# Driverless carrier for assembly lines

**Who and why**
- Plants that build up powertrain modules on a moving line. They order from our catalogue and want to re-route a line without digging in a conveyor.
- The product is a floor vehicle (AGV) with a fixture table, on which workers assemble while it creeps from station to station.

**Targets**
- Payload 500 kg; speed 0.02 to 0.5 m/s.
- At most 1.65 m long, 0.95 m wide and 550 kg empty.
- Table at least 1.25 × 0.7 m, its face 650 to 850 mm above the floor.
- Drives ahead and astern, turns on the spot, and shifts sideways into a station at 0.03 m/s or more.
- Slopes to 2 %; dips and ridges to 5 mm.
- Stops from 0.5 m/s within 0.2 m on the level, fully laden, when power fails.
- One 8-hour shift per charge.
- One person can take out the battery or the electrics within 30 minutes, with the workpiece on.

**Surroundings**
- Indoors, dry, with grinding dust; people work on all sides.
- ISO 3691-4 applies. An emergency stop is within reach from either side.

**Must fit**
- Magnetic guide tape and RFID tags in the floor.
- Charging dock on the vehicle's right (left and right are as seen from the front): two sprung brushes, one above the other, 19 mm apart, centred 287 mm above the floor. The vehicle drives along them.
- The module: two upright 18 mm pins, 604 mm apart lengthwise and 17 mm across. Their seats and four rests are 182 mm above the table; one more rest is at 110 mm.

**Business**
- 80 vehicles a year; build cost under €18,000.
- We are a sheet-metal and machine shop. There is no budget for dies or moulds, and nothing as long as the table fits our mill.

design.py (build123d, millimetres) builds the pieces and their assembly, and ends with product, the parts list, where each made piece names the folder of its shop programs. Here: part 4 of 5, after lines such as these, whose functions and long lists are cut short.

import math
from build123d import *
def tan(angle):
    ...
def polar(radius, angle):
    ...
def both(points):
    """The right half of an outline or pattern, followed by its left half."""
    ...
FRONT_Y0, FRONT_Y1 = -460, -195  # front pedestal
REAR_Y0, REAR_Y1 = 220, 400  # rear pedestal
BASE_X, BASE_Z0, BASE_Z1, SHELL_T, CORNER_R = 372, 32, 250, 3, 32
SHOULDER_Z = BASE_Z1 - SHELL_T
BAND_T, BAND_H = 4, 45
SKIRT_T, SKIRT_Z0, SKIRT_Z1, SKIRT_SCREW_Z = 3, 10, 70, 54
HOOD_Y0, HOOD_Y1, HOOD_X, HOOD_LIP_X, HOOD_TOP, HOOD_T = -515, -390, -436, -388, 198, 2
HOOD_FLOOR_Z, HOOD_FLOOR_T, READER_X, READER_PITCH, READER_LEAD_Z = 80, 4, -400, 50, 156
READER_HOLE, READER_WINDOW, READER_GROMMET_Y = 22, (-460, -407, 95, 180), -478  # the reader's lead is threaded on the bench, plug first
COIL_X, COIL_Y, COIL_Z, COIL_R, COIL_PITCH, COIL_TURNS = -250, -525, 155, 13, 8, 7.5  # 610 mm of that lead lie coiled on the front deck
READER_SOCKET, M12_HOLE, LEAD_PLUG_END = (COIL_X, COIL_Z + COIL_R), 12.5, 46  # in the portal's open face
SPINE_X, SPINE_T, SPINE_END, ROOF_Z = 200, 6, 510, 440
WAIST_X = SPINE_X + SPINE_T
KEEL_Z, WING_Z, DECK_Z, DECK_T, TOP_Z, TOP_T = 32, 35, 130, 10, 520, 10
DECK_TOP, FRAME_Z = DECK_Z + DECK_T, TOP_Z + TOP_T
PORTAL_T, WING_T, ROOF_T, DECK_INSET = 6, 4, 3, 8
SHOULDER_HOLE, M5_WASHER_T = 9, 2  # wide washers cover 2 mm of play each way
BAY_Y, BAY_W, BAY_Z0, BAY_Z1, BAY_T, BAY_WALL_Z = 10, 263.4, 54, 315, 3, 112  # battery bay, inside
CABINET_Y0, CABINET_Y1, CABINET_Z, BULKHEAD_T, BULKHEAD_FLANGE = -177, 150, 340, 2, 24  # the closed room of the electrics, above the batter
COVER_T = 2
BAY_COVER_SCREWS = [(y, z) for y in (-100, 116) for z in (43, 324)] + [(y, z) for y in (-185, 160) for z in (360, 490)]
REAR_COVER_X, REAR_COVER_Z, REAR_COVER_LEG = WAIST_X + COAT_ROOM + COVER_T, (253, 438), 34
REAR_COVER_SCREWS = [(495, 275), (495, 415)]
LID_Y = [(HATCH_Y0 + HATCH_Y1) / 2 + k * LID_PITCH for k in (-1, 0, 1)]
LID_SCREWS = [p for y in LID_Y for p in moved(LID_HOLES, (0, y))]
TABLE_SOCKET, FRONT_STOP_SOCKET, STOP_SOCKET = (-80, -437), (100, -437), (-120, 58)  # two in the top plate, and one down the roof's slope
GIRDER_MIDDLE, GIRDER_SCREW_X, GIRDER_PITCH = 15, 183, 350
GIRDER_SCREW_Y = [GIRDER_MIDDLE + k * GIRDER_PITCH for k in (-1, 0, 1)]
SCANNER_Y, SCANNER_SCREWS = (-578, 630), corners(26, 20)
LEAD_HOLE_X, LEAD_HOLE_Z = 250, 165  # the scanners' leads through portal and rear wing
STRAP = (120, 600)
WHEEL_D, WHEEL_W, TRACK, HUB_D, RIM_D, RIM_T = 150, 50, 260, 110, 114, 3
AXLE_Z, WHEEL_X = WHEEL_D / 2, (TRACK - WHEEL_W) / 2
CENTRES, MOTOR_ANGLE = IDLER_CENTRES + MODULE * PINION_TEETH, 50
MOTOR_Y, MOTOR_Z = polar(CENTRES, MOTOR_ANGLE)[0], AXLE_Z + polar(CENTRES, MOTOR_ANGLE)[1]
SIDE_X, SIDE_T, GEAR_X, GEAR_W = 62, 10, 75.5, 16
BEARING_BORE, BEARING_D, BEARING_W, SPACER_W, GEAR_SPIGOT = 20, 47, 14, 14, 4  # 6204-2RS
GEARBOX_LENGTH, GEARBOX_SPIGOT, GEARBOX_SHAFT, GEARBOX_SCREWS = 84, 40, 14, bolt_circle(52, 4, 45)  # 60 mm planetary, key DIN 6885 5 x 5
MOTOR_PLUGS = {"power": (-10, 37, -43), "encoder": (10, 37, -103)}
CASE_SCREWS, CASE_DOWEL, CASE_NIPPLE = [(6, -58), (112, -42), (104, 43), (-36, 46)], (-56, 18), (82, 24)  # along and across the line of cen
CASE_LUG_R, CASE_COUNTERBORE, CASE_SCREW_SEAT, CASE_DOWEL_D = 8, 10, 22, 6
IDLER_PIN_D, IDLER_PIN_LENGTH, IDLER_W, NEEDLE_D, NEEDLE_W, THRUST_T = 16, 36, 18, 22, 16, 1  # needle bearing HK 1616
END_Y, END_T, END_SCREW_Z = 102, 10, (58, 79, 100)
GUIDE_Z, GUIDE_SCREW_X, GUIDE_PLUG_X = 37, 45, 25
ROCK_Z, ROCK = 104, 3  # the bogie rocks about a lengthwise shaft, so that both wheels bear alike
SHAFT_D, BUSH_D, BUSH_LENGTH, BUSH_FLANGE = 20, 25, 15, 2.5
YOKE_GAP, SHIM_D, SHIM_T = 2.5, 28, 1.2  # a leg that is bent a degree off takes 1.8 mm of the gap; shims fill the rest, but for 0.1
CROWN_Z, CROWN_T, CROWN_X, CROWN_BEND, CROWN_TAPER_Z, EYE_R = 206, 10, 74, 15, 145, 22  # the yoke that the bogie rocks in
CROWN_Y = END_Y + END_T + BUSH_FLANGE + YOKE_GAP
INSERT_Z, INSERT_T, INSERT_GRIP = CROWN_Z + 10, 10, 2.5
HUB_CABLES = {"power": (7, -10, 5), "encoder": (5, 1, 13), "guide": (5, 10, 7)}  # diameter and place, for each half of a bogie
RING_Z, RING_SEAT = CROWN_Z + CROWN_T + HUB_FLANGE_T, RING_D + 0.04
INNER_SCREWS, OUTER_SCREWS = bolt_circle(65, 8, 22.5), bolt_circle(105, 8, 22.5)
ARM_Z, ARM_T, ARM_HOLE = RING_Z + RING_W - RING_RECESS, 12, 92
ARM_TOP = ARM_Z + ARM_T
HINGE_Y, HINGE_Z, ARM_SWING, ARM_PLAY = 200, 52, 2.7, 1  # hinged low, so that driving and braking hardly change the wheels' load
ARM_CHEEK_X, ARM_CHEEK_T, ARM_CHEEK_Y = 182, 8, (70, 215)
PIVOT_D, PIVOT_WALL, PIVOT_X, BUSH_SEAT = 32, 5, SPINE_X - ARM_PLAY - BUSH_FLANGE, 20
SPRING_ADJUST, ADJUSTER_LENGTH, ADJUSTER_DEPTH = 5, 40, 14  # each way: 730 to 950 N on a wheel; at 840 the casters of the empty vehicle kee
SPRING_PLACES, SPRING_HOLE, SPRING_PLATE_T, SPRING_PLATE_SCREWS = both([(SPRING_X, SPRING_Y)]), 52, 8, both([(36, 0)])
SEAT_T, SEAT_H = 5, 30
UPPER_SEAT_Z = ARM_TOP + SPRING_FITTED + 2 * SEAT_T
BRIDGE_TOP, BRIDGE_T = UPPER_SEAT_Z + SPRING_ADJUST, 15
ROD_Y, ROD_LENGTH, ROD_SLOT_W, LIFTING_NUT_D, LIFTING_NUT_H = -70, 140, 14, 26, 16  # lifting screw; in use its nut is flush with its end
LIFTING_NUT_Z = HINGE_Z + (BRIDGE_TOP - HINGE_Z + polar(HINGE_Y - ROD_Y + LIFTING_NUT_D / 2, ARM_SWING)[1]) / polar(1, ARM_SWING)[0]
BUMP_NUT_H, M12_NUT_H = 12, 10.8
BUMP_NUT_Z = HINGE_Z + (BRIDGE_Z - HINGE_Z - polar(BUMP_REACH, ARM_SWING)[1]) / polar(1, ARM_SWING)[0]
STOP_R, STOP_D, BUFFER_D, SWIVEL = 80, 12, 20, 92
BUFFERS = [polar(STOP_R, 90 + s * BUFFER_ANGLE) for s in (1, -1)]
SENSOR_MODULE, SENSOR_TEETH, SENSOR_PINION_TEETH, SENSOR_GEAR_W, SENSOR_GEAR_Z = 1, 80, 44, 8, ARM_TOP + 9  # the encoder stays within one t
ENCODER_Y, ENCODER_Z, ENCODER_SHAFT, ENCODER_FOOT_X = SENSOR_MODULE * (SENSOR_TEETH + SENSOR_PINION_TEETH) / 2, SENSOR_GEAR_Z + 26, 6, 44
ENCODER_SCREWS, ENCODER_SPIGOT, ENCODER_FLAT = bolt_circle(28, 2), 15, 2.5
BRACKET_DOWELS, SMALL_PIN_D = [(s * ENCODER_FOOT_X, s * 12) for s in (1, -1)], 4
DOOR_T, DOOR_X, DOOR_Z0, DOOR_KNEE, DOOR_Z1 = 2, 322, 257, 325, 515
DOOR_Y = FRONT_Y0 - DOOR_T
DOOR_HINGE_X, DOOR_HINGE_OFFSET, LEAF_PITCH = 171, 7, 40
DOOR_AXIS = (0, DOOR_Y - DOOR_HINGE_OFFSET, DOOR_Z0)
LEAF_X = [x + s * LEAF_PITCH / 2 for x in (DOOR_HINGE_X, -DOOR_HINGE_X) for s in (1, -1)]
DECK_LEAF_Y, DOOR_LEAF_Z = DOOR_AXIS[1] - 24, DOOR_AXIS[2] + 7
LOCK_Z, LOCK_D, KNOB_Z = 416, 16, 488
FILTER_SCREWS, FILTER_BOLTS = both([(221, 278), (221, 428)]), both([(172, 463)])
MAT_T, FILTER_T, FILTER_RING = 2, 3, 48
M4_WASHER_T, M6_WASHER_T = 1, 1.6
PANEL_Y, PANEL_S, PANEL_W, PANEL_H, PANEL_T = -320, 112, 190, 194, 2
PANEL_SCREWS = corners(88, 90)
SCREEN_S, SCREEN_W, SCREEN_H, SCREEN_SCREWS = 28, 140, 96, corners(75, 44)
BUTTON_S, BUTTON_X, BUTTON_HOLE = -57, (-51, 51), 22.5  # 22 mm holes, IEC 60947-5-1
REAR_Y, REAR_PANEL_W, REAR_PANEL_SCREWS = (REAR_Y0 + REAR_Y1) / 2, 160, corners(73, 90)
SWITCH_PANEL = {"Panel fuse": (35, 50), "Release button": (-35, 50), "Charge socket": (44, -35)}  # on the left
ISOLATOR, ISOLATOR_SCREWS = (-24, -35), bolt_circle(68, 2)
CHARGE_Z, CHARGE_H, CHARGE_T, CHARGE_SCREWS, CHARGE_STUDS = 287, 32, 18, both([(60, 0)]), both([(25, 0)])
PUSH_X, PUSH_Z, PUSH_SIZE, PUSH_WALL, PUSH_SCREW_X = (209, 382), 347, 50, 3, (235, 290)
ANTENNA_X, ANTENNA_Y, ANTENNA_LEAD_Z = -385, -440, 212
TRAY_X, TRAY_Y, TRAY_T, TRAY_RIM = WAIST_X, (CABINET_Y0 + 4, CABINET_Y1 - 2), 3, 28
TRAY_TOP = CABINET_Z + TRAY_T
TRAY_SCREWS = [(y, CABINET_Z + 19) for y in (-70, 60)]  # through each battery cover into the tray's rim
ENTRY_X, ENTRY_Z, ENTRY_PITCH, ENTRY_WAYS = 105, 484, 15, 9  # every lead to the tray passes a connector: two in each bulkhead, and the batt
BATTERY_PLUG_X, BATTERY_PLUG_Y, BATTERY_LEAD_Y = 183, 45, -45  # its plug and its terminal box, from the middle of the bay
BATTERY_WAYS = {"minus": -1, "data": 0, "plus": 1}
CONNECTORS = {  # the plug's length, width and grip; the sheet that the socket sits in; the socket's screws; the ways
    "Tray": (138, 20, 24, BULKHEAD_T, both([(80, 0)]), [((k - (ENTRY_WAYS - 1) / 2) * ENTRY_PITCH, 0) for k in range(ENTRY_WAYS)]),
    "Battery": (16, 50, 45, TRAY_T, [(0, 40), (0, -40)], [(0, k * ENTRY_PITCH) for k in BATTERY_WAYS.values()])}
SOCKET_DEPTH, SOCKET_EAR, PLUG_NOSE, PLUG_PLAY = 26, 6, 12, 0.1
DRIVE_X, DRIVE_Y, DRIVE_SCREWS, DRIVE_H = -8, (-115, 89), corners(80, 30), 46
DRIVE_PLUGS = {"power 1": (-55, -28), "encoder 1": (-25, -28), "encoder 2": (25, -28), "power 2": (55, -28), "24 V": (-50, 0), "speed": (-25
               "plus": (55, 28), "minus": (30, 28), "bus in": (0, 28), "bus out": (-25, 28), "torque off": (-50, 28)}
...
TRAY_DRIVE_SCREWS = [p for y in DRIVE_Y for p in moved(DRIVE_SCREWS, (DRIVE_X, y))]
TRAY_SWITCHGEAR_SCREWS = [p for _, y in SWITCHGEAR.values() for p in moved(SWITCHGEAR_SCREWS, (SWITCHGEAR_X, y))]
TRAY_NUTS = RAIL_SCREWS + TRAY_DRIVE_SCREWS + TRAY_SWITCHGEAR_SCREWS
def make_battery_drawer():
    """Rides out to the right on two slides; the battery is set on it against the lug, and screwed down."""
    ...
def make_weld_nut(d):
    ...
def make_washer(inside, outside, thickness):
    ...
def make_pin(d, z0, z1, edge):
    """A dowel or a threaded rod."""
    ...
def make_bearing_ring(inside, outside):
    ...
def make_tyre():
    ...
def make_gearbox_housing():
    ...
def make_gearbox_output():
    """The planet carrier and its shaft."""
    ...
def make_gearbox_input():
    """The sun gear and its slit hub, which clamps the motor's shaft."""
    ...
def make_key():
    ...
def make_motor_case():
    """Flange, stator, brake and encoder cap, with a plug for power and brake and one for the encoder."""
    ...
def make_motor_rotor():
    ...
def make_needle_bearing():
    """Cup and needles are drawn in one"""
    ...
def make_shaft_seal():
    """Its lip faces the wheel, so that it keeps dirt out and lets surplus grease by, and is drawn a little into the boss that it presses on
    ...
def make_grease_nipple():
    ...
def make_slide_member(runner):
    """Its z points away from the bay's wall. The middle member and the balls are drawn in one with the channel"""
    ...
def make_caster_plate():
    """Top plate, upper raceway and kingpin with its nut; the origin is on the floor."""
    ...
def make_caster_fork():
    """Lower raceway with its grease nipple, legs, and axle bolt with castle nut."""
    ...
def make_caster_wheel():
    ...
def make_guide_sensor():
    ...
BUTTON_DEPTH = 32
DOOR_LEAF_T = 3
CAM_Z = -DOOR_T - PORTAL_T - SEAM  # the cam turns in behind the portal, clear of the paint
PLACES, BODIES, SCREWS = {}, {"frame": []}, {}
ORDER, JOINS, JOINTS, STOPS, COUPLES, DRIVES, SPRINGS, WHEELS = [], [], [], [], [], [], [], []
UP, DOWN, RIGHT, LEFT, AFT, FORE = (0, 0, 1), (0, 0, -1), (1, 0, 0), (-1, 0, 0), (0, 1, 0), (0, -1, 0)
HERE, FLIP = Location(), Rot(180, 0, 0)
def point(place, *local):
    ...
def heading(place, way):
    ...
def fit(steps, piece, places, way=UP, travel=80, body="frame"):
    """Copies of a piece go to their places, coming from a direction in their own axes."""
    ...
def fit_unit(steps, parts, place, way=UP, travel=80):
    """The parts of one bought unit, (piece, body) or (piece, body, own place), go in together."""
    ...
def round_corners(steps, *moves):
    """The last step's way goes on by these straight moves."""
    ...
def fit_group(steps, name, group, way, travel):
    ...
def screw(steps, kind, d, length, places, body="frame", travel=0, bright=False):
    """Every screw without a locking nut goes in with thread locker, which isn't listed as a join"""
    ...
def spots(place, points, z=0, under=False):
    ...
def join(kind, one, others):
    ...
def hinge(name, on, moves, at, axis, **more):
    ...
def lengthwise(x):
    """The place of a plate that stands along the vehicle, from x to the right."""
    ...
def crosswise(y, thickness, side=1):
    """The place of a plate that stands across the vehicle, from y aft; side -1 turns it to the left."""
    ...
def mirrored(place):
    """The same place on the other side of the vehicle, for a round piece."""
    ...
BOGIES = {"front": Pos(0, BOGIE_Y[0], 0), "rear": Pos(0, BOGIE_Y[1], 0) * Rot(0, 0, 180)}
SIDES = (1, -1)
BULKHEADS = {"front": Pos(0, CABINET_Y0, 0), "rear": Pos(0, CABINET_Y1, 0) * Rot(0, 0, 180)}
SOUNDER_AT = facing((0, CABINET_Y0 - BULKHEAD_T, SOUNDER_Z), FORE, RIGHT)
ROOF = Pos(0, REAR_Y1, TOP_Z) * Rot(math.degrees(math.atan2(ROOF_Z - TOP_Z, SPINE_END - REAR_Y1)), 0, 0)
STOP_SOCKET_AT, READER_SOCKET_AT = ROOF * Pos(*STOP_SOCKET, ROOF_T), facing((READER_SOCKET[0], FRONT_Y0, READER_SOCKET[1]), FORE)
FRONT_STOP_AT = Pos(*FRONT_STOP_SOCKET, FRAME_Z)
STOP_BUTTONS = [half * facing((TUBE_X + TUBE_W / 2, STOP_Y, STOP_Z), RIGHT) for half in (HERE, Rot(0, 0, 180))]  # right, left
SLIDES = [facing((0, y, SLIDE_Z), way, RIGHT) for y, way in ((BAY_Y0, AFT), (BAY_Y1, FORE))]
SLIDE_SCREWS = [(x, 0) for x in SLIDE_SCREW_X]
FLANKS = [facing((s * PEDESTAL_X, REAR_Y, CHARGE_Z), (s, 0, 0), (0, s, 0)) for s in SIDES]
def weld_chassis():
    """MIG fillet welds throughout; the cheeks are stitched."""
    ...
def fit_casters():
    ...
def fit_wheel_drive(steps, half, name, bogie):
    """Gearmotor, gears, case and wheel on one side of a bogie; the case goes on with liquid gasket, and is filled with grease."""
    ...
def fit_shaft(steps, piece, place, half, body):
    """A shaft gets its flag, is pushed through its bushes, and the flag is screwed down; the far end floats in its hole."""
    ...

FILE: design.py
def fit_bogie(end, base):
    """Builds a bogie with its yoke and arm on the bench, hangs it in the chassis, and only then puts in its springs."""
    bogie, yoke, arm, sensor = f"{end} bogie", f"{end} yoke", f"{end} arm", f"{end} angle sensor"
    halves, level = [base, base * Rot(0, 0, 180)], lambda z: base * Pos(0, 0, z)
    steps, plates = [], []
    axle, = fit(steps, "Axle", [base * facing((0, 0, AXLE_Z), RIGHT)], body=bogie)
    for half in halves:
        group, place = [], half * lengthwise(SIDE_X)
        plates += fit(group, "Side plate", [place], body=bogie)
        pins = fit(group, "Idler pin", spots(place, along_centres([IDLER])), DOWN, body=bogie)
        pins += fit(group, "Case dowel", spots(place, along_centres([CASE_DOWEL])), DOWN, body=bogie)
        join("press", plates[-1], [axle, *pins])
        fit_group(steps, plates[-1], group, heading(half, RIGHT), 100)
    for half in halves:
        tie = half * crosswise(-END_Y - END_T, END_T)
        plate, = fit(steps, "End plate", [tie], body=bogie)
        join("press", plate, fit(steps, "Bush", [tie * Pos(0, ROCK_Z, END_T)], body=bogie))
        screw(steps, "Cap", 5, 20, spots(tie, END_SCREWS, END_T), bogie)
        fit(steps, "Guide sensor", [tie * Pos(0, GUIDE_Z, END_T)], body=bogie)
        screw(steps, "Cap", 4, 30, spots(tie, both([(GUIDE_SCREW_X, GUIDE_Z)]), END_T + 20), bogie)
    for half in halves:
        fit_wheel_drive(steps, half, f"{end} {'right' if heading(half, RIGHT)[0] > 0 else 'left'}", bogie)

    for k in (0, 1):  # picked to the measured yoke, and stuck on with grease
        fit(steps, "Shim", [half * facing((0, END_Y + END_T + BUSH_FLANGE + k * SHIM_T, ROCK_Z), AFT) for half in halves], UP, 20, bogie)
    group = []
    crown, = fit(group, "Crown plate", [base], body=yoke)
    stop, = fit(group, "Stop pin", [base * Pos(0, STOP_R, CROWN_Z)], body=yoke)
    join("press", crown, [stop])
    hub, = fit(group, "Swivel hub", [level(RING_Z)], body=yoke)
    join("press", hub, fit(group, "Cable insert", [level(INSERT_Z)], DOWN, 140, yoke))
    fit_unit(group, [("Slewing inner ring", yoke), ("Slewing outer ring", arm)], level(RING_Z))
    screw(group, "Cap", 5, 30, spots(base, INNER_SCREWS, CROWN_Z, under=True), yoke)
    fit_group(steps, yoke, group, UP, 140)
    fit_shaft(steps, "Rocker shaft", base * facing((0, 0, ROCK_Z), AFT, LEFT), CROWN_Y + CROWN_T, yoke)

    group, pivot = [], base * facing((0, HINGE_Y, HINGE_Z), RIGHT, AFT)
    plate, = fit(group, "Swing arm", [level(ARM_Z)], body=arm)
    cheeks = fit(group, "Arm cheek", [base * lengthwise(x) for x in (ARM_CHEEK_X, -ARM_CHEEK_X - ARM_CHEEK_T)], (0, -1, 0), body=arm)
    pipe, = fit(group, "Pivot tube", [pivot], UP, 2 * SPINE_X, arm)
    for piece in (plate, pipe):
        join("weld", piece, cheeks)
    join("press", pipe, fit(group, "Bush", [p * Pos(0, 0, PIVOT_X) for p in (pivot, pivot * FLIP)], body=arm))
    join("press", plate, fit(group, "Bracket dowel", spots(base * Pos(0, ENCODER_Y), BRACKET_DOWELS, ARM_TOP - 8), body=arm))
    buffers = fit(group, "Buffer", spots(base, BUFFERS, ARM_Z, under=True), UP, 15, arm)
    fit(group, "Spring seat", spots(base, SPRING_PLACES, ARM_TOP), body=arm)
    screw(group, "Cap", 8, 25, spots(base, SPRING_PLACES, ARM_Z, under=True), arm)
    fit_group(steps, arm, group, UP, 260)
    screw(steps, "Cap", 5, 20, spots(base, OUTER_SCREWS, ARM_TOP), arm)
    gear, = fit(steps, "Sensor gear", [level(SENSOR_GEAR_Z) * Rot(0, 0, -90)], body=yoke)
    outside = SENSOR_GEARS["Sensor gear"][2] / 2
    join("press", hub, fit(steps, "Spring pin", [h * facing((0, outside - CROSS_PIN_LENGTH, SENSOR_GEAR_Z + CROSS_PIN_Z), AFT) for h in halves], UP, 20, yoke))

    group, post, turned = [], base * Pos(0, ENCODER_Y, 0), Rot(0, 0, 90 + 180 / SENSOR_PINION_TEETH)
    meshed = post * Pos(0, 0, SENSOR_GEAR_Z) * turned
    fit(group, "Encoder bracket", [post * Pos(0, 0, ARM_TOP)], body=arm)
    fit_unit(group, [("Encoder case", arm), ("Encoder shaft", sensor, turned)], post * Pos(0, 0, ENCODER_Z))
    screw(group, "Cap", 3, 6, spots(post, ENCODER_SCREWS, ENCODER_Z - COVER_T, under=True), arm)
    pinion, = fit(group, "Sensor pinion", [meshed], DOWN, body=sensor)
    screw(group, "Set", 4, 8, [meshed * facing((ENCODER_FLAT + 8, 0, CROSS_PIN_Z), RIGHT)], sensor)
    fit_group(steps, sensor, group, UP, 80)
    screw(steps, "Cap", 4, 12, spots(post, both([(ENCODER_FOOT_X, 0)]), ARM_TOP + COVER_T), arm)
    fit(steps, "Lifting rod", [base * Pos(0, ROD_Y, LIFTING_NUT_Z + LIFTING_NUT_H)], body=arm)
    for z in (ARM_TOP, BUMP_NUT_Z - BUMP_NUT_H - M12_NUT_H):
        fit(steps, "Nut M12", [base * Pos(0, ROD_Y, z)], UP, ROD_LENGTH, arm)
    bump, = fit(steps, "Bump nut", [base * Pos(0, ROD_Y, BUMP_NUT_Z) * FLIP], DOWN, ROD_LENGTH, arm)

    fit_group(ORDER, bogie, steps, DOWN, 400)
    nut, = fit(ORDER, "Lifting nut", [base * Pos(0, ROD_Y, LIFTING_NUT_Z)], UP, 30, arm)  # run down, it lifts the bogie to its shaft, or for towing; listed as fixed
    fit_shaft(ORDER, "Cross shaft", pivot, WAIST_X, "frame")
    coils = fit(ORDER, "Spring", spots(base, SPRING_PLACES, ARM_TOP + SEAT_T), UP, 300, arm)
    for place in spots(base, SPRING_PLACES, BRIDGE_TOP):
        group, seat = [], place * Pos(0, 0, -SPRING_ADJUST)
        plate, = fit(group, "Spring plate", [place])
        screw(group, "Set", 8, ADJUSTER_LENGTH, [seat * Pos(0, 0, ADJUSTER_LENGTH - ADJUSTER_DEPTH)])
        fit(group, "Spring seat", [seat * FLIP])
        fit(group, "Nut M8", [place * Pos(0, 0, SPRING_PLATE_T)], UP, 20)
        fit_group(ORDER, plate, group, UP, 250)
        screw(ORDER, "Hex", 8, 45, spots(place, SPRING_PLATE_SCREWS, SPRING_PLATE_T))  # threaded to the head, they draw the plate down on the spring

    suspension, swivel, rocker = f"{end} suspension", f"{end} swivel", f"{end} rocker"
    hinge(suspension, "frame", arm, point(pivot), heading(base, LEFT), range=[-ARM_SWING, ARM_SWING])  # below 0 the wheels follow a dip in the floor
    hinge(swivel, arm, yoke, point(level(RING_Z)), UP, range=[-SWIVEL, SWIVEL])  # turned and held by its two wheels, to which it isn't coupled here
    hinge(rocker, yoke, bogie, point(level(ROCK_Z)), heading(base, FORE), range=[-ROCK, ROCK])  # the floor sets it
    hinge(sensor, arm, sensor, point(meshed), UP)
    COUPLES.append({"follows": sensor, "drive": swivel, "ratio": -SENSOR_TEETH / SENSOR_PINION_TEETH, "between": [pinion, gear]})
    STOPS.extend({"joint": swivel, "at": s * SWIVEL, "between": [stop, buffer]} for s, buffer in zip(SIDES, buffers))
    STOPS.extend({"joint": rocker, "at": s * ROCK, "between": [side, crown]} for s, side in zip(SIDES, plates))
    STOPS.extend({"joint": suspension, "at": s * ARM_SWING, "between": [on_rod, f"Bridge-{list(BOGIES).index(end) + 1}"]} for s, on_rod in zip(SIDES, (bump, nut)))
    SPRINGS.extend({"copy": coil, "from": [arm, point(base, *p, ARM_TOP + SEAT_T)], "to": ["frame", point(base, *p, UPPER_SEAT_Z - SEAT_T)]} for coil, p in zip(coils, SPRING_PLACES))


def fit_skirt(steps, piece, places, way):
    fit(steps, piece, [HERE], way, 120)
    screw(steps, "Button", 5, 16, [p * Pos(0, 0, BAND_T) for p in places])
    fit(steps, "Flange nut", [p * Pos(0, 0, -SHELL_T - SKIRT_T) * FLIP for p in places], UP, 10)


def fit_socket(piece, place, sheet, *onward):
    """An M12 socket goes in from outside; its nut comes from behind the sheet by these moves."""
    fit(ORDER, piece, [place])
    fit(ORDER, "Antenna nut", [place * Pos(0, 0, -sheet) * FLIP], UP, 25 - sheet)
    round_corners(ORDER, *onward)


def fit_base_covers():
    for wall, piece, x, y, way in (("Portal-1", "Split grommet", LEAD_HOLE_X, FRONT_Y0, FORE), ("Rear wing-1", "Split grommet", LEAD_HOLE_X, REAR_Y1, AFT), ("Rear wing-2", "Hole plug", -LEAD_HOLE_X, REAR_Y1, AFT)):
        join("press", wall, fit(ORDER, piece, [facing((x, y, LEAD_HOLE_Z), way)], UP, 300))
    for y, way in zip(SCANNER_Y, (FORE, AFT)):
        fit(ORDER, "Scanner", [Pos(0, y, DECK_TOP)], way, 120)
        screw(ORDER, "Cap", 5, 16, spots(Pos(0, y, DECK_Z), SCANNER_SCREWS, under=True))
    fit(ORDER, "Strap", [Pos(*STRAP, DECK_Z)], DOWN, 140)
    screw(ORDER, "Button", 6, 10, [Pos(*STRAP, DECK_Z - 3) * FLIP])
    fit_socket("Lead socket", READER_SOCKET_AT, PORTAL_T, (-150, 0, 0))
    fit(ORDER, "Lead plug", [READER_SOCKET_AT])  # with the nose still drawn forward, on the reader's stretched lead
    shoulder = Pos(0, 0, SHOULDER_Z)

    group = []
    wall, = fit(group, "Nose wall", [HERE])
    side, = fit(group, "Nose side", [HERE], LEFT)
    rim, = fit(group, "Nose band", [HERE], DOWN)
    floor, = fit(group, "Hood floor", [Pos(0, 0, HOOD_FLOOR_Z)], LEFT)
    ends = fit(group, "Hood end", [crosswise(y, SHELL_T) for y in (HOOD_Y0, HOOD_Y1 - SHELL_T)], LEFT)
    hood = fit(group, "Hood", [HERE], LEFT) + fit(group, "Hood band", [HERE], LEFT)
    deck, = fit(group, "Nose deck", [shoulder])
    join("weld", deck, fit(group, "Weld nut M4", spots(shoulder, [(x, DECK_LEAF_Y) for x in LEAF_X], under=True), UP, 250))
    join("weld", wall, [side, rim, deck, ends[0]])
    join("weld", side, [rim, deck, floor, ends[1]])
    for end in ends:
        join("weld", end, hood)
    join("press", side, fit(group, "Split grommet", spots(lengthwise(SHELL_T - BASE_X), NOSE_GROMMETS), UP, 10))
    round_corners(group, (0, 280, 0))
    fit_skirt(group, "Nose skirt", NOSE_SCREWS, DOWN)
    fit(group, "Tag reader", [Pos(READER_X, HOOD_Y, HOOD_FLOOR_Z)], DOWN)
    screw(group, "Cap", 4, 35, spots(HERE, READER_SCREWS, HOOD_FLOOR_Z - 31, under=True))
    fit_group(ORDER, "nose", group, FORE, 460)

    for s, prefix in zip(SIDES, ("Box", "Left box")):
        group = []
        wall, = fit(group, prefix + " wall", [HERE])
        join("weld", wall, fit(group, prefix + " band", [HERE], DOWN))
        join("weld", wall, fit(group, "Box deck", [shoulder if s > 0 else Pos(0, 0, BASE_Z1) * Rot(0, 180, 0)], (0, 0, s)))
        fit_skirt(group, prefix + " skirt", [p if s > 0 else mirrored(p) for p in BOX_SCREWS], DOWN)
        fit_group(ORDER, prefix.lower(), group, (s, 0, 0), 200)

    group = []
    wall, = fit(group, "Tail wall", [HERE])
    side, = fit(group, "Tail side", [HERE], FORE)
    rims = fit(group, "Tail band", [HERE], DOWN) + fit(group, "Tail deck", [shoulder])
    join("weld", wall, [side, *rims])
    join("weld", side, rims)
    fit_skirt(group, "Tail skirt", TAIL_SCREWS, DOWN)
    fit_group(ORDER, "tail", group, AFT, 400)

    group, mast = [], Pos(ANTENNA_X, ANTENNA_Y, BASE_Z1)
    fit(group, "Antenna plate", [mast])
    fit(group, "Antenna", [mast * Pos(0, 0, SHELL_T)])
    fit(group, "Antenna nut", [mast * FLIP], UP, 15)
    fit_group(ORDER, "antenna", group, UP, 300)
    under_antenna = both(SHOULDER_SCREWS)[-2:]
    screw(ORDER, "Button", 5, 12, spots(HERE, under_antenna, BASE_Z1 + SHELL_T))
    fit(ORDER, "Wide washer M5", spots(HERE, both(SHOULDER_SCREWS)[:-2], BASE_Z1))
    screw(ORDER, "Button", 5, 12, spots(HERE, both(SHOULDER_SCREWS)[:-2], BASE_Z1 + M5_WASHER_T))


def fit_push_arms():
    for k, s in enumerate(SIDES, 1):
        group, place = [], Pos(0, REAR_Y0 - PUSH_SIZE / 2, PUSH_Z) * Rot(0, 90 - 90 * s, 0)
        back, points = place * facing((0, PUSH_SIZE / 2, 0), AFT, RIGHT), [(x, 0) for x in PUSH_SCREW_X]
        arm, = fit(group, "Push arm", [place])
        join("stake", arm, fit(group, "Rivet nut M8", spots(back, points, under=True), DOWN))
        join("press", arm, fit(group, "Tube plug", [place * facing((PUSH_X[1], 0, 0), RIGHT, AFT)]))  # grips by its ribs, which aren't drawn
        fit_group(ORDER, arm, group, (s, 0, 0), 200)
        screw(ORDER, "Cap", 8, 20, spots(back, points, WING_T), travel=REAR_Y1 - REAR_Y0 + 20)
        join("press", f"Rear wing-{k}", fit(ORDER, "Hole plug", spots(back, points, REAR_Y1 - REAR_Y0)))

def fit_door():
    face, group = facing((0, DOOR_Y, 0), FORE, RIGHT), []
    lock, studs = face * Pos(0, LOCK_Z, 0), [(x, DOOR_LEAF_Z) for x in LEAF_X]
    door, = fit(group, "Door", [face * Pos(0, 0, -DOOR_T)], body="door")
    join("weld", door, fit(group, "Weld stud", spots(face, studs, -DOOR_T, under=True), UP, 15, "door"))
    housing, barrel = fit_unit(group, [("Lock housing", "door"), ("Lock barrel", "lock")], lock)
    fit(group, "Lock nut", [lock * Pos(0, 0, -DOOR_T) * FLIP], body="door")
    fit(group, "Filter mat", [face * Pos(0, 0, -DOOR_T - MAT_T)], DOWN, body="door")
    fit(group, "Filter frame", [face * Pos(0, 0, -DOOR_T - MAT_T - FILTER_T)], DOWN, body="door")
    screw(group, "Button", 4, 12, spots(face, FILTER_SCREWS), "door")
    fit(group, "Wide washer", spots(face, FILTER_BOLTS), body="door")
    screw(group, "Button", 6, 16, spots(face, FILTER_BOLTS, M6_WASHER_T), "door")
    for nut, points in (("Lock nut M4", FILTER_SCREWS), ("Lock nut M6", FILTER_BOLTS)):
        fit(group, nut, spots(face, points, -DOOR_T - MAT_T - FILTER_T, under=True), UP, 15, "door")
    screw(group, "Button", 5, 10, spots(face, [(0, KNOB_Z)], -DOOR_T, under=True), "door")
    fit(group, "Knob", spots(face, [(0, KNOB_Z)]), body="door")
    for s in SIDES:
        leaves = fit_unit(group, [("Deck leaf", "frame"), ("Door leaf", "door")], Pos(s * DOOR_HINGE_X, *DOOR_AXIS[1:]), DOWN)
    fit(group, "Flange nut M4", spots(face, studs, -DOOR_T - DOOR_LEAF_T, under=True), UP, 15, "door")
    fit_group(ORDER, "door", group, FORE, 200)
    screw(ORDER, "Countersunk", 4, 16, spots(HERE, [(x, DECK_LEAF_Y) for x in LEAF_X], DOOR_AXIS[2] - 1))
    fit(ORDER, "Lock cam", [lock], DOWN, 20, "lock")
    round_corners(ORDER, (0, 60, 0), (0, 0, 200))  # through the hatch
    fit(ORDER, "Wide washer M4", [lock * Pos(0, 0, CAM_Z - 2) * FLIP], UP, 7, "lock")  # covers the cam's square hole
    round_corners(ORDER, (0, 60, 0), (0, 0, 200))
    screw(ORDER, "Button", 4, 6, [lock * Pos(0, 0, CAM_Z - 2 - M4_WASHER_T) * FLIP], "lock")
    round_corners(ORDER, (0, 60, 0), (0, 0, 200))
    hinge("door", "frame", "door", DOOR_AXIS, RIGHT, range=[0, 93], after={"lock": 90}, holds_by=leaves)
    hinge("lock", "door", "lock", point(lock), FORE, range=[0, 90], holds_by=[housing, barrel])


def fit_button(steps, piece, place, sheet, travel=BUTTON_DEPTH):
    fit(steps, piece, [place], UP, 50)
    fit(steps, "Button nut", [place * Pos(0, 0, -sheet) * FLIP], UP, travel)


PANEL = on_slope(PANEL_Y, PANEL_S) * Pos(0, 0, PANEL_T)
SWITCHES = on_slope(REAR_Y, PANEL_S, -1) * Pos(0, 0, PANEL_T)
TRAY = Pos(0, 0, TRAY_TOP)
DRIVE_AT = {end: TRAY * Pos(DRIVE_X, y, 0) * Rot(0, 0, turn) for end, y, turn in zip(BOGIES, DRIVE_Y, (180, 0))}
BOARD = Pos(DRIVE_X, BOARD_Y, CABINET_Z + STANDOFF)
BATTERY_SOCKET_AT = Pos(BATTERY_PLUG_X, BAY_Y + BATTERY_PLUG_Y, CABINET_Z) * FLIP
ENTRIES = [(s, place, place * facing((s * ENTRY_X, 0, ENTRY_Z), AFT, RIGHT)) for place in BULKHEADS.values() for s in SIDES]


def fit_battery():
    """Its one plug goes up into the tray last; pulled, it hangs on the battery's own leads, and nothing is left in the drawer's way."""
    group, place = [], Pos(0, BAY_Y, 0)
    for slide in SLIDES:
        fit(ORDER, "Slide channel", [slide], RIGHT, 450)
        screw(ORDER, "Button", 4, 8, spots(slide, SLIDE_SCREWS, SLIDE_WEB))
    drawer, = fit(group, "Battery drawer", [place])
    join("weld", drawer, fit(group, "Weld nut M6", spots(place, BATTERY_SCREWS, DRAWER_TOP - DRAWER_T, under=True)))
    for slide in SLIDES:
        join("weld", drawer, fit(group, "Weld nut M4", spots(slide, SLIDE_SCREWS, SLIDE_W + DRAWER_T), UP, 20))
        fit(group, "Slide runner", [slide], DOWN)
        screw(group, "Button", 4, 6, spots(slide, SLIDE_SCREWS, SLIDE_W - SLIDE_WEB, under=True))  # they end inside their nuts, which stay 3 mm from the battery
    fit(group, "Battery", [place * Pos(0, 0, DRAWER_TOP)])
    screw(group, "Cap", 6, 12, spots(place, BATTERY_SCREWS, DRAWER_TOP + 4))
    fit_group(ORDER, "battery", group, RIGHT, 450)
    join("snap", "Battery socket-1", fit(ORDER, "Battery plug", [BATTERY_SOCKET_AT], UP, 45))
    round_corners(ORDER, (100, 0, 0))


def fit_panels():
    fit(ORDER, "Side buffer", FLANKS[1:])
    insulator, *contacts = fit_unit(ORDER, [("Charge block", "frame"), *[("Charge contact", "frame", Rot(0, 0, turn)) for turn in (0, 180)]], FLANKS[0])
    join("press", insulator, contacts)  # moulded in by their maker
    screw(ORDER, "Button", 5, 20, [p for flank in FLANKS for p in spots(flank, CHARGE_SCREWS, 10)])

    group = []
    fit(group, "Control panel", [PANEL * Pos(0, 0, -PANEL_T)])
    case, glass = fit_unit(group, [("Screen case", "frame"), ("Screen glass", "frame")], PANEL * Pos(0, SCREEN_S, 0))
    join("glue", case, [glass])
    screw(group, "Button", 3, 6, spots(PANEL * Pos(0, SCREEN_S, 0), SCREEN_SCREWS, -PANEL_T, under=True))
    for piece, x in zip(("Start button", "Selector"), BUTTON_X):
        fit_button(group, piece, PANEL * Pos(x, BUTTON_S, 0), PANEL_T)
    fit_group(ORDER, "control panel", group, heading(PANEL, UP), 150)
    screw(ORDER, "Button", 4, 8, spots(PANEL, PANEL_SCREWS))

    group, isolator = [], SWITCHES * Pos(*ISOLATOR)
    fit(group, "Switch panel", [SWITCHES * Pos(0, 0, -PANEL_T)])
    fit(group, "Isolator", [isolator])
    screw(group, "Button", 4, 12, spots(isolator, ISOLATOR_SCREWS, 4))
    fit(group, "Lock nut M4", spots(isolator, ISOLATOR_SCREWS, -PANEL_T, under=True), UP, 40)
    for piece, p in SWITCH_PANEL.items():
        fit_button(group, piece, SWITCHES * Pos(*p), PANEL_T)
    fit_group(ORDER, "switch panel", group, heading(SWITCHES, UP), 150)
    fit(ORDER, "Cheek cover", [on_slope(REAR_Y, PANEL_S)])
    screw(ORDER, "Button", 4, 8, [p for s in SIDES for p in spots(on_slope(REAR_Y, PANEL_S, s), REAR_PANEL_SCREWS, PANEL_T)])


def fit_cabinet():
    sockets = []
    for s, wall, place in ENTRIES:
        sockets += fit(ORDER, "Tray socket", [place], DOWN, SOCKET_DEPTH + 6)
        round_corners(ORDER, heading(wall, (-s * ENTRY_X, 0, 0)), (0, 0, 200))  # through the hatch
        screw(ORDER, "Button", 4, 8, spots(place, CONNECTORS["Tray"][4]))
    fit(ORDER, "Sounder", [SOUNDER_AT], UP, 35)
    round_corners(ORDER, (0, 0, 200))
    screw(ORDER, "Button", 4, 8, spots(SOUNDER_AT, SOUNDER_SCREWS, 2))
    fit_socket("Table socket", Pos(*TABLE_SOCKET, FRAME_Z), TOP_T, (0, 60, 0), (0, 0, 200))
    fit_socket("Lead socket", FRONT_STOP_AT, TOP_T, (0, 60, 0), (0, 0, 200))
    fit_socket("Lead socket", STOP_SOCKET_AT, ROOF_T, (0, -90, 0), (0, 0, 200))

    group = []
    tray, = fit(group, "Drive tray", [Pos(0, 0, CABINET_Z)])
    join("press", tray, fit(group, "Clinch nut", spots(TRAY, TRAY_NUTS, -TRAY_T, under=True)))  # the sheet flows into the nut's undercut
    join("press", tray, fit(group, "Standoff", spots(BOARD, BOARD_HOLES, -STANDOFF), DOWN, 20))  # self-clinching, drawn without their heads
    join("press", tray, fit(group, "Clinch nut", [facing((s * (TRAY_X - TRAY_T), y, z), (-s, 0, 0)) for s in SIDES for y, z in TRAY_SCREWS], UP, 20))
    fit(group, "Battery socket", [BATTERY_SOCKET_AT], DOWN)
    screw(group, "Button", 4, 8, spots(BATTERY_SOCKET_AT, CONNECTORS["Battery"][4]))
    rail, = fit(group, "DIN rail", [TRAY * Pos(RAIL_X, RAIL_Y, 0)])
    screw(group, "Button", 4, 8, spots(TRAY, RAIL_SCREWS, 1))
    for name, (y, _, _) in DEVICES.items():
        join("clamp", rail, fit(group, name, [TRAY * Pos(RAIL_X, y, 0)], AFT, 300))
    fit(group, "Servo drive", list(DRIVE_AT.values()))
    for piece, y in SWITCHGEAR.values():
        fit(group, piece, [TRAY * Pos(SWITCHGEAR_X, y, 0)])
    screw(group, "Cap", 4, 12, spots(TRAY, TRAY_DRIVE_SCREWS + TRAY_SWITCHGEAR_SCREWS, 5))
    fit(group, "Controller board", [BOARD])
    screw(group, "Button", 3, 6, spots(BOARD, BOARD_HOLES, BOARD_T))
    fit_group(ORDER, "drive tray", group, RIGHT, 450)
    for socket, (s, wall, place) in zip(sockets, ENTRIES):
        join("snap", socket, fit(ORDER, "Tray plug", [place], UP, PLUG_NOSE + 8))
        round_corners(ORDER, heading(wall, (s * 200, 0, 0)))  # through the side window


def fit_pedestal_covers():
    for s in SIDES:
        fit(ORDER, "Battery cover", [lengthwise(WAIST_X if s > 0 else -WAIST_X - COVER_T)], (0, 0, s), 200)
    fit(ORDER, "Rear cover", [HERE], AFT, 160)
    for s in SIDES:
        screw(ORDER, "Button", 5, 8, [facing((s * (WAIST_X + COVER_T), y, z), (s, 0, 0)) for y, z in BAY_COVER_SCREWS])
        screw(ORDER, "Button", 5, 8, [facing((s * REAR_COVER_X, y, z), (s, 0, 0)) for y, z in REAR_COVER_SCREWS])
        screw(ORDER, "Button", 4, 8, [facing((s * (WAIST_X + COVER_T), y, z), (s, 0, 0)) for y, z in TRAY_SCREWS])
    fit(ORDER, "Lid", [Pos(0, y, FRAME_Z) for y in LID_Y])
    screw(ORDER, "Button", 4, 8, spots(HERE, LID_SCREWS, FRAME_Z + COVER_T))


JUNCTION = facing((0, -CROSS_Y - TUBE_W / 2, JUNCTION_Z), FORE, RIGHT)


def fit_table():
    """Upper frame and table frame are MIG welded, each in its own jig."""
    group, beams = [], [Pos(0, y, FRAME_Z) * Rot(0, 0, turn) for y, turn in zip(BEAM_Y, (0, 180))]
    first, = fit(group, "Girder", [Pos(GIRDER_X, GIRDER_MIDDLE, FRAME_Z + BEAM_H / 2)])
    rims = fit(group, "Beam rim", beams, FORE, 160)
    second, = fit(group, "Girder", [Pos(-GIRDER_X, GIRDER_MIDDLE, FRAME_Z + BEAM_H / 2) * Rot(0, 0, 180)])
    for beam, rim in zip(beams, rims):
        webs = fit(group, "Beam web", [beam * Pos(0, 0, BEAM_H / 2) * crosswise(BEAM_W / 2 - BEAM_T, BEAM_T, s) for s in SIDES], AFT)
        top, = fit(group, "Beam top", [beam * Pos(0, 0, BEAM_H)])
        join("weld", rim, [first, second])
        join("weld", top, [rim, first, second, *webs])
    fit_group(ORDER, "upper frame", group, UP, 100)
    screw(ORDER, "Cap", 10, 16, spots(HERE, both([(GIRDER_SCREW_X, y) for y in GIRDER_SCREW_Y]), FRAME_Z + GIRDER_WALL))

    group, halves = [], [HERE, Rot(0, 0, 180)]
    crosses = fit(group, "Front tube", [Pos(0, -CROSS_Y, TABLE_TOP - CROSS_H / 2)])
    for s, half in zip(SIDES, halves):
        side, = fit(group, "Side tube", [half * Pos(TUBE_X, 0, TABLE_TOP - TUBE_H / 2)], RIGHT)
        if s > 0:
            crosses += fit(group, "Cross tube", [Pos(0, y, TABLE_TOP - CROSS_H / 2) for y in (0, CROSS_Y)])
        skid = []
        rail, = fit(skid, "Table rail", [Pos(s * SKID_X, 0, TABLE_Z + SKID_H / 2)])
        join("weld", rail, fit(skid, "Rail bush", spots(Pos(s * SKID_X, 0, TABLE_Z), SKID_BUSHES)))
        fit_group(group, rail, skid, DOWN, 80)
        caps = fit(group, "End cap", [facing((s * SKID_X, e * TABLE_Y, EYE_Z), (0, e, 0), (-e, 0, 0)) for e in SIDES])
        pads = fit(group, "Table pad", [half * Pos(TUBE_X, y, TABLE_TOP) for y in PAD_Y])
        join("weld", side, [*crosses, rail, *caps, *pads])
        join("press", pads[0], fit(group, "Dowel", [half * Pos(*PLATE_DOWELS[0], TABLE_TOP)]))
    for cross, y in zip(crosses[::2], (-CROSS_Y, CROSS_Y)):
        join("weld", cross, fit(group, "Middle pad", [Pos(0, y, TABLE_TOP)]))
    fit(group, "Eye bolt", [facing((s * SKID_X, e * (TABLE_Y + CAP_T), EYE_Z), (0, e, 0), UP if s > 0 else RIGHT) for s in SIDES for e in SIDES], UP, 25)
    join("stake", crosses[0], fit(group, "Rivet nut M4", spots(JUNCTION, both([(JUNCTION_SCREW_X, 0)]), under=True), DOWN))
    fit(group, "Junction", [JUNCTION])
    screw(group, "Button", 4, 30, spots(JUNCTION, both([(JUNCTION_SCREW_X, 0)]), 20))
    join("press", crosses[0], fit(group, "Grommet", spots(JUNCTION, both([(GROMMET_X, 0)]))))
    join("press", crosses[0], fit(group, "Grommet", spots(JUNCTION, both([(GROMMET_X, 0)]), -TUBE_W, under=True), UP, 10))
    round_corners(group, (0, 0, 60))
    for place in STOP_BUTTONS:
        fit_button(group, "Stop button", place, TUBE_WALL, 60)  # the nut comes through the tube's inner wall
    fit_group(ORDER, "table", group, UP, 100)
    screw(ORDER, "Cap", 8, 20, [p for beam in beams for p in spots(beam, SKID_SCREWS, BEAM_H, under=True)], travel=BEAM_H + 20)
    fit(ORDER, "Lead plug", [FRONT_STOP_AT], UP, 12)
    round_corners(ORDER, (0, 150, 0), (0, 0, 200))
    fit(ORDER, "Lead plug", [STOP_SOCKET_AT], UP, 12)
    round_corners(ORDER, heading(ROOF, (0, 150, 0)))
    fit(ORDER, "Fixture plate", [Pos(0, 0, PLATE_Z)])
    screw(ORDER, "Countersunk", 10, 40, spots(HERE, PLATE_SCREWS, PLATE_TOP))


def fit_fixture():
    """Each column is TIG welded to its foot, the one with a collar by way of that, before it is blackened."""
    tips = {"Clip column": "Clip tip", "Vee column": "Vee tip", "Square column": "Fork tip"}
    posts = [(name, height, on, p) for name, (_, height, on, places) in COLUMNS.items() for p in places] + [("Square column", SQUARE_H, "Small foot", SQUARE_POST)]
    for name, height, on, p in posts:
        group, place = [], Pos(*p, PLATE_TOP + FEET[on][1])
        base, = fit(group, on, [Pos(*p, PLATE_TOP)])
        if p == COLUMNS["Pin column"][3][1]:
            collar, = fit(group, "Post collar", [place])
            join("weld", collar, [base])
            base = collar
        post, = fit(group, name, [place], UP, height)
        join("weld", base, [post])
        if name == "Pin column":
            join("press", post, fit(group, "Locating pin", [place * Pos(0, 0, height)]))
        if name in tips:
            fit(group, tips[name], [place * facing((0, TIP_T / 2, height), FORE, RIGHT)], AFT)
            fit(group, "Washer M6", [place * Pos(0, 0, height + TIP_FLOOR)])
            screw(group, "Cap", 6, 25, [place * Pos(0, 0, height + TIP_FLOOR + M6_WASHER_T)], travel=CLIP_TIP_H + 20, bright=True)
        fit_group(ORDER, post, group, UP, 40)
    for (on, (_, thickness, _, thread)), length in zip(FEET.items(), (25, 35)):
        screw(ORDER, "Cap", thread, length, spots(HERE, FOOT_SCREWS[on], PLATE_TOP + thickness), bright=True)
    fit(ORDER, "Rest leg", spots(HERE, LEGS, PLATE_TOP))
    fit(ORDER, "Wide rest", [Pos(*WIDE_REST, PLATE_TOP + LEG_H)])
    fit(ORDER, "Narrow rest", [Pos(*NARROW_REST, PLATE_TOP + LEG_H)])
    screw(ORDER, "Countersunk", 8, 120, spots(HERE, LEGS, PLATE_TOP + LEG_H + REST_T))
    fit(ORDER, "Load probe", [Pos(*PROBE, PLATE_TOP)])
    fit(ORDER, "Rest button", [Pos(*REST_BUTTON, PLATE_TOP)])


# ================================================================ Harness
# Inside the pedestal the runs are tied into bundles; ties and the small plugs at the devices aren't drawn

def lead(d, colour, *way):
    """A cable along straight runs with bends of 3.2 diameters; a point is (x, y, z) on the frame, or (body, point)."""
    bodies = [p[0] if len(p) == 2 else "frame" for p in way]
    points = [Vector(*(p[1] if len(p) == 2 else p)) for p in way]
    runs = [(b - a).normalized() for a, b in zip(points, points[1:])]
    through = [(bodies[0], points[0], runs[0])]
    for body, p, a, b in zip(bodies[1:], points[1:], runs, runs[1:]):
        reach = 3.2 * d * tan(a.get_angle(b) / 2)
        through += [(body, p - a * reach, a), (body, p + b * reach, b)] if reach > 0.1 else [(body, p, a)]
    through.append((bodies[-1], points[-1], runs[-1]))
    return {"d": d, "finish": colour + " rubber", "through": [[body, [round(v, 2) for v in p], [round(v, 3) for v in w]] for body, p, w in through]}


def over(plug, z):
    """From a height down into a plug that looks up."""
    return [(plug[0], plug[1], z), plug]


def hop(d, colour, a, b, z, *between):
    return lead(d, colour, *over(a, z)[::-1], *[(*p, z) for p in between], *over(b, z))


def way_x(way):
    """The ways through a bulkhead count from the middle outward, on the left below zero."""
    return math.copysign(ENTRY_X + (abs(way) - (ENTRY_WAYS + 1) / 2) * ENTRY_PITCH, way)


def let_in(d, colour, outside, end, way, plug, z=ENTRY_Z):
    """A lead from outside ends in a way of a socket in the front or rear bulkhead; a second one goes on from the plug, and stays with the tray."""
    at, grip = (lambda y: (way_x(way), point(BULKHEADS[end], 0, y, 0)[1], ENTRY_Z)), CONNECTORS["Tray"][2]
    return [lead(d, colour, *outside, at(-SOCKET_DEPTH - 4 * d), at(-SOCKET_DEPTH)), lead(d, colour, at(grip), at(grip + 5 * d), *over(plug, z))]


def device(name, plug):
    return point(TRAY * Pos(RAIL_X, DEVICES[name][0], DEVICE_H), *DEVICES[name][2][plug], 0)


def safety(plug):
    return device("Safety controller", plug)


def drive(end, plug):
    return point(DRIVE_AT[end], *DRIVE_PLUGS[plug], DRIVE_H)


def board(plug):
    return point(BOARD, *BOARD_PLUGS[plug][:2], BOARD_T + BOARD_PLUG_H)


def battery(way):
    """A way of the battery's socket, on top of the tray."""
    return BATTERY_PLUG_X, BAY_Y + BATTERY_PLUG_Y + BATTERY_WAYS[way] * ENTRY_PITCH, CABINET_Z + SOCKET_DEPTH


def stud(name, which):
    piece, y = SWITCHGEAR[name]
    _, height, studs = SWITCHGEAR_SIZES[piece]
    return point(TRAY * Pos(SWITCHGEAR_X, y, height), *studs[which], 0)


def behind(place, depth=BUTTON_DEPTH):
    return [point(place, 0, 0, -depth), point(place, 0, 0, -depth - 20)]


LOOP_TOP, LOOP_BOTTOM = 495, 385


def bogie_leads(end, base):
    """From the hub to the bulkhead each lead hangs in a loop of 600 mm, which twists by 155 degrees a metre at most and gives with the suspension."""
    bogie, cables, aft = f"{end} bogie", [], heading(base, AFT)[1]
    for k, half in enumerate((base, base * Rot(0, 0, 180)), 1):
        on = lambda *p: (bogie, point(half, *p))
        flange = half * facing((SIDE_X - GEARBOX_LENGTH, MOTOR_Y, MOTOR_Z), RIGHT, (0, *polar(1, MOTOR_ANGLE)))
        motor = lambda plug, by: [(bogie, point(flange * Pos(0, 0, z), *MOTOR_PLUGS[plug])) for z in (0, by)]
        sensor = [on(GUIDE_PLUG_X, END_Y - 2, GUIDE_Z), on(GUIDE_PLUG_X, 24, GUIDE_Z), on(GUIDE_PLUG_X, 24, 125)]
        for name, colour, start, z, way, plug, height in (
                ("power", "orange", motor("power", 22), 175, 2, drive(end, f"power {k}"), 440),
                ("encoder", "green", motor("encoder", 70), 182, 3, drive(end, f"encoder {k}"), 455),
                ("guide", "violet", sensor, 160, 4, board(f"{end} guide {k}"), 480)):
            d, *place = HUB_CABLES[name]
            x, y, _ = point(half, *place, 0)
            out = way_x(way := math.copysign(way, x))
            hub = [(f"{end} yoke", (x, y, level)) for level in (z, INSERT_Z + INSERT_T)]
            loop = [(x, y, LOOP_TOP), (out, y, LOOP_TOP), (out, y, LOOP_BOTTOM), (out, y + 70 * aft, LOOP_BOTTOM)]
            cables += let_in(d, colour, [*start, *hub, *loop], end, way, plug, height)
    on, z = (lambda *p: (f"{end} arm", point(base, *p))), ENCODER_Z + 26
    rise = [on(24, ENCODER_Y, z), on(40, ENCODER_Y, z), on(40, 0, z), point(base, 40, 0, 410), point(base, 45, 60, 410)]
    return cables + let_in(4, "violet", rise, end, aft, board(f"{end} angle"), 485)


def battery_leads():
    """From the terminal box to the plug they hang in a slack loop, one inside the other."""
    cables = []
    for (way, k), d, colour in zip(BATTERY_WAYS.items(), (8, 4, 8), ("black", "violet", "red")):
        box = (BATTERY_PLUG_X, BAY_Y + BATTERY_LEAD_Y - k * ENTRY_PITCH, DRAWER_TOP + BATTERY_LEAD_Z)
        cables.append(hop(d, colour, box, (*battery(way)[:2], CABINET_Z - CONNECTORS["Battery"][2]), BATTERY_LOOP_Z - k * ENTRY_PITCH))
    return cables


def reader_lead():
    """Out of the hood, and coiled in front of the portal, so that the nose comes right off before the plug is undone."""
    plug, quarters = point(READER_SOCKET_AT, 0, 0, LEAD_PLUG_END), range(round(4 * COIL_TURNS) + 1)
    turns = [["frame", [COIL_X - COIL_PITCH * k / 4, round(COIL_Y - s * COIL_R, 2), round(COIL_Z + c * COIL_R, 2)], [round(-COIL_PITCH / math.tau / COIL_R, 3), round(-c, 3), round(-s, 3)]]
             for k in quarters for c, s in [polar(1, 90 * k)]]
    grommet = [(x, READER_GROMMET_Y, READER_LEAD_Z) for x in (-350, READER_LEAD[0])]
    cable = lead(4, "violet", *grommet, *over((*READER_LEAD, HOOD_FLOOR_Z + 12), 115))
    return {**cable, "through": [["frame", plug, list(FORE)], *turns, *cable["through"]]}


def cabinet_leads():
    """What stays on the drive tray."""
    cables = [
        hop(8, "red", battery("plus"), stud("main fuse", "in"), 445),
        hop(8, "black", battery("minus"), device("Terminal block", "battery"), 484),
        hop(8, "red", stud("contactor 1", "out"), stud("contactor 2", "in"), 450),
        hop(6, "red", stud("contactor 2", "in"), device("Precharge unit", "in"), 475),
        hop(6, "red", stud("contactor 2", "out"), device("Precharge unit", "out"), 461),
        hop(6, "red", stud("contactor 1", "in"), device("Fuse terminal", "in"), 468),
        hop(4, "red", device("Fuse terminal", "out"), device("Converter", "plus"), 452),
        hop(4, "black", device("Terminal block", "converter"), device("Converter", "minus"), 458),
        hop(5, "grey", device("Converter", "24 V"), device("Distributor", "supply"), 455),
        hop(4, "grey", device("Distributor", "safety"), safety("supply"), 452),
        hop(5, "grey", device("Distributor", "board"), board("supply"), 455),
        hop(4, "violet", device("Radio", "board"), board("radio"), 450),
        hop(4, "violet", safety("board"), board("safety"), 462),
        hop(4, "violet", battery("data"), board("battery"), 432),
        hop(5, "violet", drive("front", "bus in"), board("drives"), 412),
        hop(5, "violet", drive("front", "bus out"), drive("rear", "bus in"), 420),
        hop(4, "yellow", safety("precharge"), device("Precharge unit", "coil"), 466),
        hop(6, "red", stud("charge", "plus out"), stud("charge fuse", "in"), 438, (92, 0), (92, -55)),
        hop(6, "red", stud("charge fuse", "out"), stud("main fuse", "in"), 410, (164, -55), (164, 85)),
        hop(6, "black", stud("charge", "minus out"), device("Terminal block", "charge"), 462),
        hop(4, "grey", stud("charge", "coil"), board("charge"), 430),
        hop(4, "yellow", safety("brakes"), device("Brake relay", "coil"), 452),
        hop(4, "grey", device("Distributor", "brakes"), device("Brake relay", "in"), 450)]
    for k, end in enumerate(BOGIES, 1):
        cables += [
            hop(6, "red", stud("contactor 2", "out"), drive(end, "plus"), 436),
            hop(6, "black", device("Terminal block", end), drive(end, "minus"), 456),
            hop(4, "grey", device("Distributor", end), drive(end, "24 V"), 448),
            hop(4, "grey", device("Brake relay", end), drive(end, "brakes"), 448),
            hop(4, "yellow", safety(f"{end} torque off"), drive(end, "torque off"), 448),
            hop(4, "yellow", safety(f"{end} speed"), drive(end, "speed"), 453),
            hop(4, "yellow", safety(f"contactor {k}"), stud(f"contactor {k}", "coil"), 490)]
    return cables

def outer_leads():
    """Panels, stop buttons, scanners, charging plate, reader, antenna, sounder and table; they reach the bulkheads through the spines' windows."""
    def inward(start, z, x=228):
        side, y = math.copysign(1, start[-1][0]), start[-1][1]
        return [*start, (side * x, y, z), (side * 178, y, z)]

    def across(start, z, way, y):
        return [*start, (*start[-1][:2], z), (way_x(way), y, z)]

    start, selector = (PANEL * Pos(x, BUTTON_S, 0) for x in BUTTON_X)
    switch = lambda piece, x=0, y=0: behind(SWITCHES * Pos(*SWITCH_PANEL[piece]) * Pos(x, y))
    isolator = lambda x: inward(behind(SWITCHES * Pos(*ISOLATOR) * Pos(x, 0)), 372, 212)
    pole = lambda k: (lambda p: [p, (225, *p[1:]), (225, p[1], 420), (178, p[1], 420)])(point(FLANKS[0], *CHARGE_STUDS[k], -16))
    scanner = lambda k, s, y: [(52, SCANNER_Y[k], DECK_TOP + 15), (LEAD_HOLE_X - 60, SCANNER_Y[k], DECK_TOP + 15), (LEAD_HOLE_X, SCANNER_Y[k] + 60 * s, LEAD_HOLE_Z), (LEAD_HOLE_X, y, LEAD_HOLE_Z)]
    reader, rear_stop = behind(READER_SOCKET_AT, TOP_T + 12), behind(STOP_SOCKET_AT, TOP_T + 12)
    sounder = [point(SOUNDER_AT, 0, SOUNDER_D / 2 + up, out) for up, out in ((0, 8), (12, 8), (20, 50))]
    antenna = [(ANTENNA_X, ANTENNA_Y, BASE_Z1 - 9), (ANTENNA_X, ANTENNA_Y, ANTENNA_LEAD_Z), (-300, ANTENNA_Y, ANTENNA_LEAD_Z), (-228, -380, ANTENNA_LEAD_Z)]
    outside = lambda s: [point(JUNCTION, s * x, 0, 13) for x in (56, GROMMET_X)]
    (x, y), (u, v) = TABLE_SOCKET, FRONT_STOP_SOCKET
    return [
        *let_in(4, "grey", inward(behind(PANEL * Pos(-30, 0, 0), 24), 400), "front", 5, board("screen"), 476),
        *let_in(4, "grey", inward(behind(start * Pos(-4, 0)), 385), "front", 6, board("start"), 464),
        *let_in(4, "yellow", inward(behind(start * Pos(4, 0)), 385), "front", 7, safety("reset"), 478),
        *let_in(4, "grey", inward(behind(selector), 385), "front", 8, board("selector"), 458),
        *let_in(4, "yellow", [(u, v, TOP_Z - 12), (u, v, 478), (way_x(9), -380, 478)], "front", 9, safety("front stop"), 484),
        *let_in(5, "yellow", across(inward(scanner(0, 1, -412), 375), 505, -5, -290), "front", -5, safety("front scanner")),
        *let_in(4, "black", [(x, y, TOP_Z - 12), (x, y, 478), (way_x(-6), -380, 478)], "front", -6, board("table")),
        *let_in(4, "violet", inward(reader, 400), "front", -7, board("reader")),
        *let_in(3, "black", inward(antenna, 430), "front", -9, device("Radio", "antenna"), 455),
        *let_in(5, "yellow", inward(scanner(1, -1, 360), 400), "rear", 5, safety("rear scanner"), 480),
        *let_in(3, "grey", sounder, "front", -1, board("sounder")),
        *let_in(4, "yellow", rear_stop, "rear", -9, safety("rear stop"), 474),
        *let_in(4, "yellow", [*switch("Release button"), (-165, REAR_Y + 35, 427)], "rear", -8, safety("release"), 484),
        lead(6, "red", *switch("Charge socket", 4, 3), *switch("Panel fuse", 0, -4)[::-1]),
        *let_in(6, "red", [*switch("Panel fuse", 0, 4), (-165, REAR_Y - 35, 430)], "rear", -7, stud("charge fuse", "in"), 478),
        *let_in(6, "black", inward(switch("Charge socket", -4, 3), 385, 212), "rear", -6, stud("charge", "minus out"), 462),
        *let_in(4, "yellow", inward(switch("Charge socket", 0, -5), 372, 212), "rear", -5, safety("charger"), 478),
        *let_in(8, "red", across(isolator(13), 490, 6, 270), "rear", 6, stud("contactor 1", "in"), 482),
        *let_in(8, "red", across(isolator(-13), 504, 9, 270), "rear", 9, stud("main fuse", "out"), 440),
        *let_in(6, "red", pole(0), "rear", 7, stud("charge", "plus in"), 460),
        *let_in(6, "black", pole(1), "rear", 8, stud("charge", "minus in"), 460),
        lead(4, "yellow", point(STOP_BUTTONS[0], 0, 0, -BUTTON_DEPTH), (u, STOP_Y, STOP_Z), (u, STOP_Y, 592), (u, v, 592), point(FRONT_STOP_AT, 0, 0, LEAD_PLUG_END)),
        lead(4, "yellow", point(STOP_BUTTONS[1], 0, 0, -BUTTON_DEPTH), (STOP_SOCKET[0], -STOP_Y, STOP_Z), (STOP_SOCKET[0], -STOP_Y, 565), (STOP_SOCKET[0], BEAM_Y[1], 565),
             point(STOP_SOCKET_AT, 0, 0, LEAD_PLUG_END)),
        lead(4, "black", *outside(-1), (-GROMMET_X, -600, JUNCTION_Z), (x, y + 75, JUNCTION_Z), (x, y + 75, 575), (x, y, 575), (x, y, FRAME_Z + 14)),
        lead(4, "black", *outside(1), (GROMMET_X, -600, JUNCTION_Z), (*PROBE, JUNCTION_Z), (*PROBE, PLATE_Z - 6))]


def harness():
    return [*(cable for end, base in BOGIES.items() for cable in bogie_leads(end, base)), *battery_leads(), *cabinet_leads(), *outer_leads(), reader_lead()]


def steer(angle):
    """Both bogies turn on the spot, against each other, each by running its two wheels opposite ways."""
    move = {}
    for end, swivel in zip(BOGIES, (angle, -angle)):
        move[f"{end} swivel"] = swivel
        move.update({f"{end} {side} wheel": -s * swivel * TRACK / WHEEL_D for side, s in zip(("right", "left"), SIDES)})
    return move


def copies(name, piece):
    return [place * piece for place in PLACES[name]]


if __name__ == "__main__":
    weld_chassis()
    fit_casters()
    for end, base in BOGIES.items():
        fit_bogie(end, base)
    fit_base_covers()
    fit_push_arms()
    fit_door()
    fit_panels()
    fit_cabinet()
    fit_battery()
    fit_pedestal_covers()
    fit_table()
    fit_fixture()

    assembly = Compound(children=[
        *copies("Spine", make_spine()),  # Spine
        *copies("Battery tray", make_battery_tray()),  # Battery tray
        *copies("Weld nut M6", make_weld_nut(6)),  # Weld nut M6
        *copies("Bridge", make_bridge()),  # Bridge
        *copies("Front bulkhead", make_front_bulkhead()),  # Front bulkhead
        *copies("Bulkhead", make_bulkhead()),  # Bulkhead
        *copies("Front deck", make_front_deck()),  # Front deck
        *copies("Rear deck", make_rear_deck()),  # Rear deck
        *copies("Portal", make_portal()),  # Portal
        *copies("Front wing", make_front_wing()),  # Front wing
        *copies("Arm wing", make_arm_wing()),  # Arm wing
        *copies("Rear wing", make_rear_wing()),  # Rear wing
        *copies("Top plate", make_top_plate()),  # Top plate
        *copies("Roof", make_roof()),  # Roof
        *copies("Ledge", make_ledge()),  # Ledge
        *copies("Panel cheek", make_panel_cheek()),  # Panel cheek
        *copies("Weld nut M4", make_weld_nut(4)),  # Weld nut M4
        *copies("Plain cheek", make_plain_cheek()),  # Plain cheek
        *copies("Charge cheek", make_charge_cheek()),  # Charge cheek
        *copies("Weld nut M5", make_weld_nut(5)),  # Weld nut M5
        *copies("Caster plate", make_caster_plate()),  # Caster plate
        *copies("Caster fork", make_caster_fork()),  # Caster fork
        *copies("Caster wheel", make_caster_wheel()),  # Caster wheel
        *copies("Slide channel", make_slide_member(runner=False)),  # Slide channel
        *copies("Slide runner", make_slide_member(runner=True)),  # Slide runner
        *copies("Battery drawer", make_battery_drawer()),  # Battery drawer
        *copies("Axle", make_axle()),  # Axle
        *copies("Side plate", make_side_plate()),  # Side plate
        *copies("Idler pin", make_pin(IDLER_PIN_D, 0, IDLER_PIN_LENGTH, 1.6)),  # Idler pin
        *copies("Case dowel", make_pin(CASE_DOWEL_D, 0, 18, 0.6)),  # Case dowel
        *copies("End plate", make_end_plate()),  # End plate
        *copies("Guide sensor", make_guide_sensor()),  # Guide sensor
        *copies("Gearbox housing", make_gearbox_housing()),  # Gearbox housing
        *copies("Gearbox output", make_gearbox_output()),  # Gearbox output
        *copies("Gearbox input", make_gearbox_input()),  # Gearbox input
        *copies("Motor case", make_motor_case()),  # Motor case
        *copies("Motor rotor", make_motor_rotor()),  # Motor rotor
        *copies("Key", make_key()),  # Key
        *copies("Pinion", make_pinion()),  # Pinion
        *copies("Pinion washer", make_pinion_washer()),  # Pinion washer
        *copies("Idler", make_idler()),  # Idler
        *copies("Needle bearing", make_needle_bearing()),  # Needle bearing
        *copies("Thrust washer", make_washer(IDLER_PIN_D + 0.1, 29, THRUST_T)),  # Thrust washer
        *copies("Gear case", make_gear_case()),  # Gear case
        *copies("Shaft seal", make_shaft_seal()),  # Shaft seal
        *copies("Grease nipple", make_grease_nipple()),  # Grease nipple
        *copies("Wheel hub", make_wheel_hub()),  # Wheel hub
        *copies("Tyre", make_tyre()),  # Tyre
        *copies("Bearing inner ring", make_bearing_ring(BEARING_BORE, 28.6)),  # Bearing inner ring
        *copies("Bearing outer ring", make_bearing_ring(29.2, BEARING_D)),  # Bearing outer ring
